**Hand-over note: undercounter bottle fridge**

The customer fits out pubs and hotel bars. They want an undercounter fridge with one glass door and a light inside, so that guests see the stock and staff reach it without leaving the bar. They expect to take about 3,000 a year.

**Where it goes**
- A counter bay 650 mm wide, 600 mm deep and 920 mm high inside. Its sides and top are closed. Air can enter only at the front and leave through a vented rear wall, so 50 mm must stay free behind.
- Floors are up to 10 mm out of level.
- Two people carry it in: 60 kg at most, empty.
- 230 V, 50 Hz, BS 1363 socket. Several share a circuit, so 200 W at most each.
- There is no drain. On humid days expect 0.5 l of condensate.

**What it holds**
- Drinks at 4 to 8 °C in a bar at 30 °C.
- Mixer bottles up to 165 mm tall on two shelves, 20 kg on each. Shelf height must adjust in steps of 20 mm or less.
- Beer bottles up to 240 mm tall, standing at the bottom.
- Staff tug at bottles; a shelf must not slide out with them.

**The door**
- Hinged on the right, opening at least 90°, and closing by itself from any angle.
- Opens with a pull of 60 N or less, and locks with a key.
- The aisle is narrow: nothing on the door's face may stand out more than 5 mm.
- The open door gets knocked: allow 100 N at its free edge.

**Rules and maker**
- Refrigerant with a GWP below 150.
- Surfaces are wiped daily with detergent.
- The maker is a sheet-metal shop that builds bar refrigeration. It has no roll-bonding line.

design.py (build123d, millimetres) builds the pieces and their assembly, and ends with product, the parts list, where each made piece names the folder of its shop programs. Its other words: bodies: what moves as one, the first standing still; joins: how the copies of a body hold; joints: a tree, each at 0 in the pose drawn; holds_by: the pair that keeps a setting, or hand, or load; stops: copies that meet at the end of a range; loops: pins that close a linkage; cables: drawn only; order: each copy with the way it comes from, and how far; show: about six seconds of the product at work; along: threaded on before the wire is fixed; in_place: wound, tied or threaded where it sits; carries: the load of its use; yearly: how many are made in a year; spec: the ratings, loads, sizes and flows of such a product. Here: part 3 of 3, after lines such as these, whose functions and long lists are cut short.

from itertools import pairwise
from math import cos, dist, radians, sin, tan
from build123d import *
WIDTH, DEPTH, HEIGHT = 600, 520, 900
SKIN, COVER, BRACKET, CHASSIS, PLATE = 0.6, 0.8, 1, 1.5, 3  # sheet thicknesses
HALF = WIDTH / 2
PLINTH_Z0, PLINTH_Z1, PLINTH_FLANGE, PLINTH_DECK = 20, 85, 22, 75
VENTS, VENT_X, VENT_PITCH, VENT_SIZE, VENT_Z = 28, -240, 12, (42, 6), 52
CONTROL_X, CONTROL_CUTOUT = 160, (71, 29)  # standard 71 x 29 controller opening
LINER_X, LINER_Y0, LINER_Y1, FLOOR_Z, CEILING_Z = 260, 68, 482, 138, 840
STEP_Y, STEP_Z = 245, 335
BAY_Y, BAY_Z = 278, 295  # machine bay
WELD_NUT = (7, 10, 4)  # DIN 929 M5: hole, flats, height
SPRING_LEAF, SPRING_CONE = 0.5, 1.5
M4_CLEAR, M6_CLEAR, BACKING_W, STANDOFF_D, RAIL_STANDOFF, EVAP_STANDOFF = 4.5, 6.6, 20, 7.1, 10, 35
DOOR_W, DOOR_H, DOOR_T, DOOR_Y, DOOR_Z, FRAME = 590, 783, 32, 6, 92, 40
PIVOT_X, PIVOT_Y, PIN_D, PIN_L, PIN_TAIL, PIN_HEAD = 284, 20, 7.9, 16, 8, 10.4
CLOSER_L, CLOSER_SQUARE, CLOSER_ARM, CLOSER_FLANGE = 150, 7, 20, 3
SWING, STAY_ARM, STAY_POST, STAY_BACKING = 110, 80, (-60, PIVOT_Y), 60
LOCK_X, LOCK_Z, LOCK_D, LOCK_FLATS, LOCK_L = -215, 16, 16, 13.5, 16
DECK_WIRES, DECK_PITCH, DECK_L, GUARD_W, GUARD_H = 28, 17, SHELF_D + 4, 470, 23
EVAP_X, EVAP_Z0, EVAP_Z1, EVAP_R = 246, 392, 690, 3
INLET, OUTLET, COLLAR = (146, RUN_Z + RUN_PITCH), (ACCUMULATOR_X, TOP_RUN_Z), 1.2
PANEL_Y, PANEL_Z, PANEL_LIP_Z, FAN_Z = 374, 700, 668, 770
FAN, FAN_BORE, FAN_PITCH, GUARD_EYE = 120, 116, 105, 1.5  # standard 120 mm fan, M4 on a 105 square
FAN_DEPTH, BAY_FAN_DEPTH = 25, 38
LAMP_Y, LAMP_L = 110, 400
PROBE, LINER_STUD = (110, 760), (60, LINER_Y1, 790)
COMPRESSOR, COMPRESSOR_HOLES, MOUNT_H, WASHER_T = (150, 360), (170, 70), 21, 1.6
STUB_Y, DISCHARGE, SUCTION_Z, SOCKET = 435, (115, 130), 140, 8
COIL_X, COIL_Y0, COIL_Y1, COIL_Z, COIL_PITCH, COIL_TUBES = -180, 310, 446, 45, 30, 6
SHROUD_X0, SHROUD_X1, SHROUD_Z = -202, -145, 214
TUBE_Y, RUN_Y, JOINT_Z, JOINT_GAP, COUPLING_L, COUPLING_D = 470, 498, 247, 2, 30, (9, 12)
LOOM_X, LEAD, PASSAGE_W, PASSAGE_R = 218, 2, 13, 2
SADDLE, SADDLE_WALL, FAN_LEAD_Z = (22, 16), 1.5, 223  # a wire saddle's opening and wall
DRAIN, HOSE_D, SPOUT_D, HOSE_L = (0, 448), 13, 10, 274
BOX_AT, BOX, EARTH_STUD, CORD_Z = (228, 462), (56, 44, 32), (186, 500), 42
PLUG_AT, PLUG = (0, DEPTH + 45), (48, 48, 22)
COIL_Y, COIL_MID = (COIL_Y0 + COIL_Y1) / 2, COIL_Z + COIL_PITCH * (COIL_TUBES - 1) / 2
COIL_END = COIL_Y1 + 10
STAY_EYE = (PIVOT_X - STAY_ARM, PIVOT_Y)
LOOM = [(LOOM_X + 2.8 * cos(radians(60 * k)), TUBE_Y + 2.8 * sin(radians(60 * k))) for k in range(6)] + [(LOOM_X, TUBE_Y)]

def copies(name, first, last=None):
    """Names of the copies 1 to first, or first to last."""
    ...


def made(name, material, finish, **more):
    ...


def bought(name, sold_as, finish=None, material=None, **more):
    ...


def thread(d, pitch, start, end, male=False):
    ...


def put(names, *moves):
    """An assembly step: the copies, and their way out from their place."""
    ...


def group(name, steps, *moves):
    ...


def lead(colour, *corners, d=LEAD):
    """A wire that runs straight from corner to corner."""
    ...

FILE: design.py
def wiring():
    """Each load has its live from the controller and its neutral from the box. Leads in the cabinet are sheathed
    and clipped to the liner; they are drawn as single cores"""
    (bx, by), (cx, cy), (sx, sy, sz) = BOX_AT, COMPRESSOR, LINER_STUD
    box_front, box_side, box_top = by - BOX[1] / 2, bx - BOX[0] / 2, PLINTH_Z0 + BOX[2]
    channel_x, bay_y, cover_x, fan_x, fan_top = HALF - 12, BAY_Y + 14, cx + 95, SHROUD_X1 + BAY_FAN_DEPTH / 2, COIL_MID + FAN / 2

    def from_controller(k, onward):
        """Down from the terminal, through a loop of slack, then along the plinth's right channel past the end of the baffle."""
        x, z = CONTROL_X - 28 + 8 * k, 35 + 2.2 * k
        return [(x, 62, VENT_Z), (x, 68, VENT_Z), *[(*p, z) for p in [(x, 85), (x, 190), (240, 190), (240, 95), (channel_x, 95), *onward]]]

    def up_the_bay(k, z):
        return from_controller(k, [(channel_x, bay_y), (250 + 3 * k, bay_y)]) + [(250 + 3 * k, bay_y, z)]

    def from_box(k):
        """Out of the box's side and through a drip loop."""
        x, y, z = bx + BOX[0] / 2, by - 14 + 6 * k, 270 + 4 * k
        return [(x, y, 44), (x + 7, y, 44), (x + 7, y, 26), (x + 16, y, 26), (x + 16, y, z), (LOOM_X, y, z)]

    def riser(start, k, top):
        return start + [(*LOOM[k], start[-1][2]), (*LOOM[k], top)]

    def condenser_fan(start, x):
        """Through the saddles on the step's wall, above the compressor and away from the hot tube and the tray."""
        z = start[-1][2]
        return start + [(x, bay_y, z), (x, COIL_Y - 50, z), (x, COIL_Y - 50, fan_top)]

    def lamp(k):
        x, y, z = LINER_X - 6 - 3 * k, LAMP_Y - 6 + 12 * k, CEILING_Z - 7
        return [(x, TUBE_Y, EVAP_Z1 + 4 * k), (x, TUBE_Y, z), (x, y, z), (LAMP_L / 2, y, z)]

    def inside_fan(k):
        return [(100, PANEL_Y + 8 + 8 * k, 725), (FAN / 2, PANEL_Y + 8 + 8 * k, 725)]

    return [
        lead("black", (bx, by + BOX[1] / 2, CORD_Z), (bx, DEPTH + 25, CORD_Z), (bx - 60, PLUG_AT[1], 8), (PLUG_AT[0] + PLUG[0] / 2, PLUG_AT[1], 8), d=7),
        # Earth: base plate, compressor, liner, inside fan
        lead("green", (box_side, by + 12, 30), (box_side - 8, by + 12, 30), (EARTH_STUD[0] + 22, EARTH_STUD[1] - 8, 24), (EARTH_STUD[0] + 15, EARTH_STUD[1], 22.2)),
        lead("green", (bx + 22, by, box_top), (bx + 22, by, 75), (cover_x + 5, cy + 20, 75)),
        lead("green", *riser(from_box(2), 6, sz), (sx + 30, sy - 3, sz), (sx + 15, sy - 3, sz)),
        lead("green", (sx + 12, sy - 5, sz), (sx + 12, PANEL_Y + 12, sz), (FAN / 2, PANEL_Y + 12, sz)),
        # Controller's supply, compressor, condenser fan, inside fan, lamp, probe
        *[lead(colour, *from_controller(k, [(channel_x, 424), (bx + 12 + 8 * k, 424), (bx + 12 + 8 * k, box_front)])) for k, colour in enumerate(("brown", "blue"))],
        lead("brown", *up_the_bay(2, 90), (cover_x, cy - 45, 90), (cover_x, cy - 20, 90)),
        lead("blue", (bx + 16, by, box_top), (bx + 16, by, 90), (cover_x, cy + 20, 90)),
        lead("brown", *condenser_fan(up_the_bay(3, FAN_LEAD_Z + LEAD), fan_x)),
        lead("blue", *condenser_fan([*[(*p, 28) for p in [(bx + 4, box_front), (bx + 4, 424), (271, 424), (271, bay_y), (253, bay_y)]],
                                     (253, bay_y, FAN_LEAD_Z - LEAD)], fan_x + 2 * LEAD)),
        lead("brown", *riser(up_the_bay(4, 240), 0, 725), *inside_fan(0)),
        lead("blue", *riser(from_box(0), 1, 725), *inside_fan(1)),
        lead("brown", *riser(up_the_bay(5, 244), 2, EVAP_Z1), *lamp(0)),
        lead("blue", *riser(from_box(1), 3, EVAP_Z1 + 4), *lamp(1)),
        *[lead("grey", *riser(up_the_bay(6 + k, 248 + 4 * k), 4 + k, 705), *[(PROBE[0] + 2 * k - 1, LINER_Y1 - 3, z) for z in (712, PROBE[1] - 32)])
          for k in (0, 1)],
    ]


def backing_steps(k):
    """Strips 1 to 4 carry the rails, 5 and 6 the evaporator."""
    standoffs = copies("Rail standoff", 2 * k - 1, 2 * k) if k < 5 else [f"Evaporator standoff-{n}" for n in (k - 4, k - 2)]
    way = (LEFT, RIGHT, REAR)[(k - 1) // 2]
    return group(f"backing {k}", [put(f"Liner backing-{k}"), put(standoffs, way)], way)


def shelf_steps(k):
    wires = copies("Deck wire", (k - 1) * DECK_WIRES + 1, k * DECK_WIRES)
    steps = [put(f"Shelf frame-{k}"), put(f"Shelf bar-{k}", UP), put(wires, UP), put(f"Shelf guard-{k}", UP),
             put(copies("Shelf stop", 2 * k - 1, 2 * k), DOWN)]
    return group(f"shelf {k}", steps, (0, 0, 8), (0, -500, 0))


S304, S430, GALVANISED, ALUMINIUM = "stainless steel 304", "stainless steel 430", "galvanised steel DX51D", "aluminium 6063-T6"
SOFT_SHEET = "aluminium 3003 brazing sheet"  # supplied annealed
SOFT_TUBE = "aluminium 3003-H14"
STEEL, ZINC, WHITE, BLACK = "stainless steel", "zinc steel", "white paint", "black plastic"
LOCK, GLASS = "cam lock 16 x 16, keyed, quarter turn, clip-fixed", "sealed double glazing 4-14-4, toughened, 526 x 719"
CLOSER = "self-closing door hinge cartridge 12 x 150, square-wire torsion spring 1.2 N m when shut"
THERMOSTAT = "digital thermostat 230 V 16 A with power and light switches, 71 x 29, front fixing"
INSIDE_FAN, BAY_FAN = "fan 120 x 25, 230 V 12 W", "fan 120 x 38, 230 V 18 W"
CORES, FACES = ([f"{side} {piece}-1" for side in ("Bottom", "Top", "Left", "Right")] for piece in ("core", "face"))
GASKETS, MAGNETS = copies("Gasket rail", 2) + copies("Gasket stile", 2), copies("Rail magnet", 2) + copies("Stile magnet", 2)
KEYS, SIDES = copies("Corner key", 2) + copies("Hinge key", 2), ["Left side-1", "Right side-1"]
CORNERS = [(0, 2), (1, 2), (0, 3), (1, 3)]
UP, DOWN, FRONT, REAR, LEFT, RIGHT = (0, 0, 60), (0, 0, -60), (0, -60, 0), (0, 60, 0), (-60, 0, 0), (60, 0, 0)
OUT, HIGH = (0, -560, 0), (0, 0, 300)

product = {
    "name": "Undercounter glass-door bottle cooler",
    "yearly": 3000,
    "pieces": {
        **made("Underside", GALVANISED, ZINC), **made("Left side", S430, STEEL), **made("Right side", S430, STEEL),
        **made("Back", GALVANISED, ZINC), **made("Hinge backing", GALVANISED, ZINC), **made("Plinth", S430, STEEL),
        **made("Top", S430, STEEL), **made("Liner", S304, STEEL), **made("Liner side", S304, STEEL),
        **made("Liner backing", GALVANISED, ZINC), **made("Screw backing", GALVANISED, ZINC),
        **made("Breaker rail", "PVC", "dark grey plastic"), **made("Breaker stile", "PVC", "dark grey plastic"),
        **made("Insulation", "foam", "#e8d9a0 plastic"), **made("Rear grille", GALVANISED, ZINC), **made("Base plate", GALVANISED, ZINC),
        **made("Shroud", GALVANISED, ZINC), **made("Baffle", GALVANISED, ZINC), **made("Fin pack", "aluminium 1050-H14", "aluminium"),
        **made("Hairpin", "copper", "copper"), **made("Return bend", "copper", "copper"), **made("Discharge tube", "copper", "black paint"),
        **made("Liquid tube", "copper", "copper"), **made("Capillary", "copper", "copper"), **made("Suction tube", "copper", "copper"),
        **made("Suction sleeve", "foam", "black rubber"), **made("Drip tray", "PP", BLACK), **made("Gutter", "ABS", "light grey plastic"),
        **made("Drain hose", "PVC", "light grey plastic"), **made("Process tube", "copper", "copper", set=True),
        **made("Evaporator front", SOFT_SHEET, WHITE), **made("Evaporator back", SOFT_SHEET, WHITE),
        **made("Inlet tail", SOFT_TUBE, "aluminium"), **made("Outlet tail", SOFT_TUBE, "aluminium"), **made("Fan panel", S304, STEEL),
        **made("Rail", "steel DC01", WHITE), **made("Shelf clip", "steel DC01", WHITE),
        **made("Shelf frame", "mild steel S235", WHITE), **made("Shelf guard", "mild steel S235", WHITE),
        **made("Shelf bar", "mild steel S235", WHITE), **made("Deck wire", "mild steel S235", WHITE), **made("Shelf stop", "mild steel S235", WHITE),
        **made("Lower hinge", S304, STEEL), **made("Upper hinge", S304, STEEL), **made("Hinge pin", S304, STEEL, set=True),
        **made("Hinge block", "aluminium 6061-T6", "aluminium"), **made("Door stay", S304, STEEL), **made("Stay backing", GALVANISED, ZINC),
        **made("Bottom core", "PVC", BLACK), **made("Top core", "PVC", BLACK), **made("Left core", "PVC", BLACK),
        **made("Right core", "PVC", BLACK), **made("Door grip", "ABS", BLACK),
        **made("Bottom face", S304, STEEL), **made("Top face", S304, STEEL), **made("Left face", S304, STEEL), **made("Right face", S304, STEEL),
        **made("Corner key", ALUMINIUM, "aluminium"), **made("Hinge key", ALUMINIUM, "aluminium"),
        **made("Gasket rail", "TPE", "black rubber"), **made("Gasket stile", "TPE", "black rubber"),
        **made("Pivot sleeve", "acetal (POM)", BLACK), **made("Lock cam", S304, STEEL),

        **bought("Base screw", "TAPPING 4.2x13"), **bought("Sheet screw", "TAPPING 3.5x6.5"), **bought("Ear screw", "TAPPING 3.5x9.5"),
        **bought("Rail screw", "ISO7045 M4x8"), **bought("Evaporator screw", "ISO7045 M4x8"), **bought("Bay screw", "ISO7045 M4x6"),
        **bought("Rail standoff", f"STANDOFF M4x{RAIL_STANDOFF}"), **bought("Evaporator standoff", f"STANDOFF M4x{EVAP_STANDOFF}"),
        **bought("Block screw", "ISO4762 M5x35"), **bought("Closer screw", "ISO10642 M4x16"), **bought("Controller screw", "ISO7045 M2.5x10"),
        **bought("Mount screw", "ISO4762 M6x30"), **bought("Guard nut", "ISO10511 M4"),
        **bought("Fan screw", "ISO7045 M4x45"), **bought("Guard screw", "ISO7045 M4x35"), **bought("Hinge screw", "ISO7380 M5x12"),
        **bought("Mount nut", "CLINCH M6"), **bought("Fan nut", "CLINCH M4"), **bought("Hinge nut", "CLINCH M5"),
        **bought("Earth stud", "STUD M4x12"), **bought("Earth nut", "ISO4032 M4"), **bought("Bay nut", "CLINCH M4"),
        **bought("Stay nut", "CLINCH M6"), **bought("Cam clip", "DIN6799 5"), **bought("Stay clip", "DIN6799 5"),
        **bought("Stay stud", "pivot stud M6 x 12, journal 6 with clip groove", ZINC, "steel", threads=[thread(6, 1, 0, -12, True)]),
        **bought("Closer body", CLOSER, ZINC, "steel"), **bought("Closer spindle", CLOSER, ZINC, "steel"),
        **bought("Foot nut", "round weld nut M8", ZINC, "steel", threads=[thread(8, 1.25, 6, -0.9)]),
        **bought("Hinge weld nut", "hexagon weld nut DIN 929 M5, stainless A2", STEEL, S304, threads=[thread(5, 0.8, WELD_NUT[2], -0.7)]),
        **bought("Foot", "levelling foot 36, M8 x 25", BLACK, "PA6", grams=35, threads=[thread(8, 1.25, 0, 25, True)]),
        **bought("Mount grommet", "compressor mounting grommet 22 x 20", "black rubber", "rubber"),
        **bought("Mount sleeve", "spacer sleeve 9 x 6.4 x 21", ZINC, "steel"), **bought("Mount washer", "large washer M6, 18 x 1.6", ZINC, "steel"),
        **bought("Spring nut", "U-clip spring nut for a 3.5 tapping screw", ZINC, "spring steel",
                 threads=[thread(3.5, -0.45 * 3.5, -SKIN, -SKIN - SPRING_LEAF - SPRING_CONE)]),
        **bought("Lock washer", "toothed lock washer M4", ZINC, "spring steel"),
        **bought("Mount lock washer", "toothed lock washer M6", ZINC, "spring steel"),
        **bought("Liner stud", "weld stud M4 x 10 for the earth wire", STEEL, S304, threads=[thread(4, 0.7, 0, 9.2, True)]),
        **bought("Mains plug", "mains plug BS 1363, 230 V, with earth pin and fuse 13 A, moulded on a cord 3 x 1", BLACK, "PVC", grams=60),
        **bought("Compressor", "hermetic compressor R600a 230 V 130 W with start relay and overload", "black paint", "steel", grams=7000),
        **bought("Drier", "filter drier 18 x 100", "copper", "copper"),
        **bought("Inlet coupling", "pressed tube coupling 4 to 2, aluminium to copper, with shrink sleeve", "aluminium", "aluminium"),
        **bought("Outlet coupling", "pressed tube coupling 6 to 8, aluminium to copper, with shrink sleeve", "aluminium", "aluminium"),
        **bought("Joint lagging", "self-adhesive foam insulation tape", "black rubber", "foam"),
        **bought("Loop damper", "clip-on damper weight for an 8 tube, filled butyl rubber, 90 g", "black rubber", "rubber", grams=90),
        **bought("Tray clip", "P-clip 6 x 9, heat-stabilised nylon", BLACK, "PA6", flexible=True),
        **bought("Clip screw", "TAPPING 3.5x9.5", STEEL, S304),
        **bought("Drier tie", "cable tie 4.8 on a push-in post 15", BLACK, "PA6"),
        **bought("Winding tie", "cable tie 4.8 on a push-in post 23", BLACK, "PA6"),
        **bought("Passage seal", "duct sealing putty, 25 g", "grey rubber", "rubber"),  # butyl mastic
        **bought("Lead seal", "duct sealing putty, 8 g", "grey rubber", "rubber"),  # likewise
        **bought("Ledge seal", "sanitary silicone sealant, neutral-curing (alkoxy)", "grey rubber", "silicone"),
        **bought("Glass bed", "MS polymer glazing adhesive", "black rubber", "rubber"),  # it cures to a rubber
        **bought("Setting block", "glazing setting block 60 x 22 x 2", BLACK, "PVC"),
        **bought("Condenser fan", BAY_FAN, BLACK, "aluminium", grams=450), **bought("Condenser fan rotor", BAY_FAN, BLACK, "PBT-GF30"),
        **bought("Inside fan", INSIDE_FAN, BLACK, "aluminium", grams=300),
        **bought("Inside fan rotor", INSIDE_FAN, BLACK, "PBT-GF30"), **bought("Fan guard", "wire finger guard 120", "chrome", "steel"),
        **bought("Junction box", "junction box with terminal block and fuse 10 A, 230 V", "grey plastic", "PC V0", grams=70),
        **bought("Cord grip", "strain relief grommet with cord clamp, 15 hole", BLACK, "PA6"),
        **bought("Wire saddle", "wire saddle 22 x 16 on an acrylic adhesive base", "white plastic", "PA6"),
        **bought("Earth terminal", "earth ring terminal M4", "tin", "copper"),
        **bought("Controller", THERMOSTAT, BLACK, "PC-ABS V0", grams=160), **bought("Controller key", THERMOSTAT, "#b5202c plastic", "PC V0"),
        **bought("Controller clamp", "swing clamp M2.5 for a front-fixing thermostat", ZINC, "zinc", threads=[thread(2.5, 0.45, 0, 3)]),
        **bought("Probe", "NTC probe 10k, moulded cap with a screw eye", BLACK, "ABS"),
        **bought("LED lamp", "LED lamp bar 230 V 4 W with driver and cover", "white plastic", "PC", grams=90),
        **bought("Glass pane", GLASS, "clear", "glass"), **bought("Glass spacer", GLASS, BLACK, "aluminium", grams=300),
        **bought("Rail magnet", "flexible magnet strip 9 x 3 x 569", "black rubber", "rubber", grams=52),  # ferrite in rubber
        **bought("Stile magnet", "flexible magnet strip 9 x 3 x 762", "black rubber", "rubber", grams=70),  # likewise
        **bought("Lock barrel", LOCK, "chrome", "zinc"), **bought("Lock plug", LOCK, "chrome", "zinc"),
        **bought("Lock clip", "bowed spring clip for a 16 cam lock", ZINC, "spring steel", flexible=True),
    },
    "bodies": {
        "cabinet": ["Plinth-1"],
        "door": [*CORES, *FACES, *KEYS, *GASKETS, *MAGNETS, *copies("Glass pane", 2), "Glass spacer-1", *copies("Glass bed", 2),
                 *copies("Setting block", 8), "Pivot sleeve-1", "Closer body-1", "Closer screw-1", "Stay stud-2", "Stay clip-2",
                 "Door grip-1", "Lock barrel-1", "Lock clip-1"],
        "stay": ["Door stay-1"],
        "cam": ["Lock plug-1", "Lock cam-1", "Cam clip-1"],
        "inside rotor": ["Inside fan rotor-1"],
        "condenser rotor": ["Condenser fan rotor-1"],
    },
    "joins": [
        # The shell is spot welded, the liner is TIG welded
        *[[side, other, "weld"] for side in SIDES for other in ("Underside-1", "Back-1", "Plinth-1")], ["Back-1", "Underside-1", "weld"],
        ["Baffle-1", "Base plate-1", "weld"], ["Stay backing-1", "Plinth-1", "weld"],
        *[["Liner-1", piece, "weld"] for piece in (*copies("Liner side", 2), "Liner stud-1")],
        *[["Hinge backing-1", other, "glue"] for other in ("Back-1", "Right side-1")],
        *[[f"Liner backing-{k + 1}", f"Liner side-{k // 2 + 1}", "glue"] for k in range(4)],
        *[[piece, "Liner-1", "glue"] for piece in (*copies("Liner backing", 5, 6), *copies("Screw backing", 5))],
        *[[rail, "Liner-1", "glue"] for rail in copies("Breaker rail", 2)],
        *[[f"Breaker stile-{k}", f"Liner side-{k}", "glue"] for k in (1, 2)],
        ["Top-1", "Back-1", "glue"], ["Drain hose-1", "Gutter-1", "glue"], ["Suction sleeve-1", "Suction tube-1", "glue"],
        # The gutter is bedded in the same neutral-curing silicone as the ledge, all round, which seals the step's openings
        ["Gutter-1", "Liner-1", "glue"], *[["Joint lagging-1", line, "glue"] for line in ("Suction tube-1", "Inlet tail-1", "Outlet tail-1")],
        ["Ledge seal-1", "Plinth-1", "glue"], ["Ledge seal-1", "Underside-1", "glue"],
        *[[saddle, "Plinth-1" if k < 2 else "Underside-1", "glue"] for k, saddle in enumerate(copies("Wire saddle", 6))],
        # Foam and putty stick by themselves, with no glue
        *[["Insulation-1", skin, "glue"] for skin in (*SIDES, "Back-1", "Underside-1", "Liner-1", *copies("Liner side", 2))],
        *[["Passage seal-1", other, "glue"] for other in ("Gutter-1", "Inlet tail-1", "Outlet tail-1")], ["Lead seal-1", "Gutter-1", "glue"],
        *[[nut, "Base plate-1", "weld"] for nut in copies("Foot nut", 4)],
        *[[nut, "Plinth-1", "weld"] for nut in copies("Hinge weld nut", 2)],  # projection welded, with an offset electrode in the channel
        # Clinched: the sheet flows into a groove under the knurl, which is not drawn
        *[[nut, "Base plate-1", "press"] for nut in (*copies("Mount nut", 4), *copies("Bay nut", 6), "Earth stud-1")],
        *[[standoff, f"Liner backing-{k // 2 + 1}", "press"] for k, standoff in enumerate(copies("Rail standoff", 8))],
        *[[standoff, f"Liner backing-{k % 2 + 5}", "press"] for k, standoff in enumerate(copies("Evaporator standoff", 4))],
        ["Stay nut-1", "Stay backing-1", "press"],
        *[[nut, "Shroud-1", "press"] for nut in copies("Fan nut", 4)],
        *[[nut, "Hinge backing-1", "press"] for nut in copies("Hinge nut", 2)],
        *[[nut, SIDES[k // 2], "clamp"] for k, nut in enumerate(copies("Spring nut", 4))],
        *[[piece, "Base plate-1", "snap"] for piece in ("Cord grip-1", "Drier tie-1", "Winding tie-1")],
        ["Drier tie-1", "Drier-1", "tie"], ["Winding tie-1", "Capillary-1", "tie"], ["Lock clip-1", "Lock barrel-1", "clamp"],
        ["Loop damper-1", "Suction tube-1", "clamp"], *[[clip, "Discharge tube-1", "clamp"] for clip in copies("Tray clip", 2)],
        # The hairpins are expanded from inside, into the fins and end plates
        *[[hairpin, other, "crimp"] for hairpin in copies("Hairpin", 3) for other in ("Fin pack-1", "Shroud-1")],
        # The copper joints that hold refrigerant are torch brazed, not soft soldered
        *[[f"Return bend-{k}", f"Hairpin-{k + n}", "solder"] for k in (1, 2) for n in (0, 1)],
        *[[a, b, "solder"] for a, b in [("Compressor-1", "Discharge tube-1"), ("Discharge tube-1", "Hairpin-3"), ("Hairpin-1", "Liquid tube-1"),
                                        ("Liquid tube-1", "Drier-1"), ("Drier-1", "Capillary-1"), ("Suction tube-1", "Compressor-1"),
                                        ("Capillary-1", "Suction tube-1"), ("Process tube-1", "Compressor-1")]],
        # The couplings are pressed shut from the rear, in the machine bay
        *[["Inlet coupling-1", line, "crimp"] for line in ("Capillary-1", "Inlet tail-1")],
        *[["Outlet coupling-1", line, "crimp"] for line in ("Suction tube-1", "Outlet tail-1")],
        *[[piece, "Evaporator back-1", "braze"] for piece in ("Evaporator front-1", "Inlet tail-1", "Outlet tail-1")],
        # Shelf wires are resistance welded; they sink in further than drawn
        *[[f"{piece}-{k}", f"Shelf frame-{k}", "weld"] for k in (1, 2) for piece in ("Shelf guard", "Shelf bar")],
        *[[wire, f"{piece}-{k // DECK_WIRES + 1}", "weld"] for k, wire in enumerate(copies("Deck wire", 2 * DECK_WIRES)) for piece in ("Shelf frame", "Shelf bar")],
        *[[f"Shelf frame-{k // 2 + 1}", stop, "weld"] for k, stop in enumerate(copies("Shelf stop", 4))],
        *[[clip, f"Rail-{k % 4 + 1}", "rests"] for k, clip in enumerate(copies("Shelf clip", 8))],
        *[[f"Shelf frame-{k // 4 + 1}", clip, "rests"] for k, clip in enumerate(copies("Shelf clip", 8))],
        ["Hinge pin-1", "Upper hinge-1", "stake"],
        # The glass is blocked at all corners and bedded in adhesive; the gasket's corners are heat welded, which shuts the loose magnets in
        *[[key, CORES[k], "glue"] for key, corner in zip(KEYS, CORNERS) for k in corner],
        *[[core, other, "glue"] for core, face in zip(CORES, FACES) for other in (face, *copies("Glass bed", 2))],
        *[[f"Glass bed-{k}", f"Glass pane-{k}", "glue"] for k in (1, 2)],
        *[[setting, "Glass spacer-1", "glue"] for setting in copies("Setting block", 8)],
        ["Door grip-1", "Left face-1", "glue"],
        *[[GASKETS[a], GASKETS[b], "weld"] for a, b in CORNERS],
        *[[gasket, core, "snap"] for gasket, core in zip(GASKETS, CORES)],
        ["Pivot sleeve-1", "Hinge key-2", "press"],
    ],

    "joints": [
        {"name": "door", "type": "hinge", "on": "cabinet", "moves": "door", "at": [PIVOT_X, PIVOT_Y, DOOR_Z], "axis": [0, 0, 1],
         "range": [0, SWING], "holds_by": ["Gasket stile-1", "Left side-1"]},  # by the magnets in the gasket, all round
        {"name": "stay", "type": "hinge", "on": "door", "moves": "stay", "at": [*STAY_EYE, DOOR_Z], "axis": [0, 0, 1]},
        {"name": "lock", "type": "hinge", "on": "door", "moves": "cam", "at": [LOCK_X, DOOR_Y, DOOR_Z + LOCK_Z], "axis": [0, 1, 0],
         "range": [0, 90], "holds_by": ["Lock plug-1", "Lock barrel-1"]},  # by the wafers, once the key is out
        {"name": "inside fan", "type": "hinge", "on": "cabinet", "moves": "inside rotor", "at": [0, PANEL_Y, FAN_Z], "axis": [0, 1, 0]},
        {"name": "condenser fan", "type": "hinge", "on": "cabinet", "moves": "condenser rotor", "at": [SHROUD_X1, COIL_Y, COIL_MID], "axis": [1, 0, 0]},
    ],
    "loops": [{"between": ["stay", "cabinet"], "type": "slot", "at": [*STAY_POST, DOOR_Z], "axis": [0, 0, 1], "along": [1, 0, 0]}],
    "stops": [{"joint": "door", "at": SWING, "between": ["Door stay-1", "Stay stud-1"]}],
    "cables": wiring(),
    "order": [
        put("Underside-1"), put("Left side-1", LEFT), put("Right side-1", RIGHT),
        *group("backing", [put("Hinge backing-1"), put(copies("Hinge nut", 2), REAR)], (0, 10, 0), (-20, 0, 0), (0, 0, 80)),
        put("Back-1", (0, 0, 620)),
        *group("plinth", [put("Plinth-1"), put(copies("Hinge weld nut", 2), (0, 0, -20), (-40, 100, 0)),
                          *group("post", [put("Stay backing-1"), put("Stay nut-1", DOWN)], (0, 0, -20), (0, 100, 0))], DOWN),
        *group("liner", [put("Liner-1"), put("Liner side-1", LEFT), put("Liner side-2", RIGHT), put("Liner stud-1", FRONT),
                         *[step for k in range(1, 7) for step in backing_steps(k)],
                         put("Screw backing-1", REAR), put(copies("Screw backing", 2, 5), UP),
                         put(copies("Breaker rail", 2), FRONT), put(copies("Breaker stile", 2), FRONT)], OUT),
        {"put": ["Insulation-1"], "in_place": "poured"},
        {"put": ["Ledge seal-1"], "in_place": "poured"},
        put("Gutter-1", (0, 0, 44), OUT), put("Drain hose-1", (0, 0, -300)),
        put(copies("Wire saddle", 2), LEFT), put(copies("Wire saddle", 3, 6), REAR),
        put(["Controller-1", *copies("Controller key", 2)], (0, -90, 0)),
        put("Controller clamp-1", (0, 0, 6), (0, 100, 0)), put("Controller clamp-2", (0, 0, -6), (0, 100, 0)),
        put(copies("Controller screw", 2), FRONT),
        *group("base", [
            put("Base plate-1"), put(copies("Foot nut", 4), UP), put("Baffle-1", HIGH),
            put([*copies("Mount nut", 4), *copies("Bay nut", 6), "Earth stud-1"], DOWN),
            *group("compressor", [put("Compressor-1"), put(copies("Mount grommet", 4), DOWN), put(copies("Mount sleeve", 4), DOWN)], HIGH),
            *[put(copies(piece, 4), HIGH) for piece in ("Mount washer", "Mount lock washer", "Mount screw")],
            *group("condenser", [put("Shroud-1"), put(copies("Fan nut", 4), (-80, 0, 0)), put("Fin pack-1", (-80, 0, 0)),
                                 put(copies("Hairpin", 3), (0, -180, 0)), put(copies("Return bend", 2), REAR)], HIGH),
            put(copies("Bay screw", 2), HIGH),
            put(["Condenser fan-1", "Condenser fan rotor-1"], HIGH), put(copies("Lock washer", 4), RIGHT), put(copies("Fan screw", 4), RIGHT),
            put(["Drip tray-1", "Junction box-1"], HIGH), put(copies("Bay screw", 3, 6), HIGH), put("Discharge tube-1", (0, 9, 0), HIGH),
            *group("suction line", [put("Suction tube-1"), put("Capillary-1", REAR), put("Drier-1", LEFT), put("Liquid tube-1", LEFT),
                                    {"put": ["Suction sleeve-1"], "along": "Suction tube-1"},
                                    put(["Inlet coupling-1", "Outlet coupling-1"], UP)], (0, 9, 0), (15, 0, 0), (0, 0, 50), (0, 100, 0)),
            put("Process tube-1", (0, 9, 0), (0, 0, 8), (0, 100, 0)), put("Loop damper-1", (28, 0, 0), (0, 100, 0)),
            {"put": ["Drier tie-1", "Winding tie-1"], "in_place": "tied"},
            {"put": copies("Tray clip", 2), "in_place": "opened"}, put(copies("Clip screw", 2), HIGH),
            put("Earth terminal-1", UP), put("Lock washer-5", UP), put("Earth nut-1", UP), put("Cord grip-1", REAR)], (0, 0, -400)),
        put(copies("Base screw", 6), DOWN), put(copies("Foot", 4), DOWN),
        put("Earth terminal-2", OUT), put("Lock washer-6", OUT), put("Earth nut-2", OUT),
        put("Probe-1", OUT), put("Sheet screw-1", OUT),
        put(copies("Rail", 2), (12, 0, 0), OUT), put(copies("Rail", 3, 4), (-12, 0, 0), OUT),
        put(copies("Rail screw", 4), RIGHT), put(copies("Rail screw", 5, 8), LEFT),
        put("Lead seal-1", (0, 0, 30), OUT),
        *group("evaporator", [put("Evaporator back-1"), put("Evaporator front-1", FRONT), put("Inlet tail-1", REAR), put("Outlet tail-1", REAR),
                              put("Passage seal-1", (0, 0, -120))], (0, 0, 115), OUT),
        put(copies("Evaporator screw", 2), OUT), {"put": ["Joint lagging-1"], "in_place": "wound"},
        *group("fan panel", [put("Fan panel-1"), put(["Inside fan-1", "Inside fan rotor-1"], (0, 140, 0)), put("Fan guard-1", FRONT),
                             put(copies("Guard screw", 4), FRONT), put(copies("Guard nut", 4), REAR)], (0, -10, 0), (0, 0, -10), OUT),
        put(copies("Evaporator screw", 3, 4), OUT), put(copies("Sheet screw", 2, 3), (0, 0, -20), OUT),
        put("LED lamp-1", DOWN, OUT), put(copies("Ear screw", 2), DOWN),
        put([f"Shelf clip-{k}" for k in (1, 2, 5, 6)], (0, 0, 6), RIGHT), put([f"Shelf clip-{k}" for k in (3, 4, 7, 8)], (0, 0, 6), LEFT),
        *shelf_steps(1), *shelf_steps(2),
        put("Lower hinge-1", FRONT), put(copies("Hinge screw", 2), UP),
        put("Stay stud-1", UP), put("Door stay-1", UP), put("Stay clip-1", FRONT),
        *group("door", [
            put(["Glass spacer-1", *copies("Glass pane", 2)]),
            *[put(copies("Setting block", 2 * k + 1, 2 * k + 2), way) for k, way in enumerate((DOWN, UP, LEFT, RIGHT))],
            put("Bottom core-1", DOWN), put("Top core-1", UP),
            *group("left stile", [put("Left core-1"), put("Corner key-1", (0, 0, -80)), put("Corner key-2", (0, 0, 80))], (-80, 0, 0)),
            *group("right stile", [put("Right core-1"), put("Hinge key-1", (0, 0, -80)), put("Hinge key-2", (0, 0, 80))], (160, 0, 0)),
            {"put": copies("Glass bed", 2), "in_place": "poured"},
            put(FACES[:2], FRONT), put(FACES[2:], FRONT), put("Door grip-1", LEFT), put("Pivot sleeve-1", UP),
            put(["Closer body-1", "Closer spindle-1"], (0, 0, -CLOSER_L - 20)), put(["Closer screw-1", "Stay stud-2"], DOWN),
            put("Lock cam-1", DOWN), put(["Lock barrel-1", "Lock plug-1"], FRONT), put(["Lock clip-1", "Cam clip-1"], DOWN),
            *group("gasket", [put(GASKETS[2:], REAR), put(MAGNETS[2:], (0, 0, 800)),
                              *group("bottom strip", [put(GASKETS[0], REAR), put(MAGNETS[0], (600, 0, 0))], REAR),
                              *group("top strip", [put(GASKETS[1], REAR), put(MAGNETS[1], (600, 0, 0))], REAR)], REAR)],
            (0, 0, 20), (0, -100, 0)),
        put("Stay clip-2", FRONT),
        *group("upper hinge", [put("Upper hinge-1"), put("Hinge pin-1", DOWN), put("Hinge block-1", UP), put(copies("Hinge screw", 3, 4), DOWN)], UP),
        put(copies("Block screw", 2), FRONT), put("Top-1", UP), put(copies("Sheet screw", 4, 6), REAR),
        put(copies("Spring nut", 2), RIGHT), put(copies("Spring nut", 3, 4), LEFT), put("Rear grille-1", REAR), put(copies("Sheet screw", 7, 10), REAR),
        put("Mains plug-1", REAR),
    ],
    "show": [
        {"light": True, "seconds": 0.5},
        {"move": {"lock": 90, "inside fan": 360, "condenser fan": 360}, "seconds": 0.7},
        {"move": {"lock": 0, "inside fan": 720, "condenser fan": 720}, "seconds": 0.7},
        {"move": {"door": 95, "inside fan": 1620, "condenser fan": 1620}, "seconds": 1.7},
        {"move": {"inside fan": 2160, "condenser fan": 2160}, "seconds": 1, "steady": True},
        {"move": {"door": 0, "inside fan": 2880, "condenser fan": 2880}, "seconds": 1.5},
    ],
    "carries": [{"on": copies("Deck wire", k * DECK_WIRES + 1, (k + 1) * DECK_WIRES), "newtons": 250} for k in (0, 1)],
    # The plug lies behind the cabinet, so the depth as drawn is not the cabinet's 520
    "spec": {"size": [WIDTH, None, HEIGHT], "grams": 48000, "volts": 230, "watts": 170, "flows": [
        {"of": "R600a", "bar": 10, "in": [DISCHARGE[0], STUB_Y, DISCHARGE[1]], "out": [COIL_X, COIL_END, COIL_Z], "bore": 4},
        {"of": "R600a", "bar": 5, "in": [INLET[0], TUBE_Y, JOINT_Z + 20], "out": [OUTLET[0], STUB_Y, SUCTION_Z], "bore": 1.5},
        {"of": "water", "bar": 0, "in": [*DRAIN, STEP_Z - 20], "out": [*DRAIN, STEP_Z - HOSE_L + 10], "bore": 5}]},
}
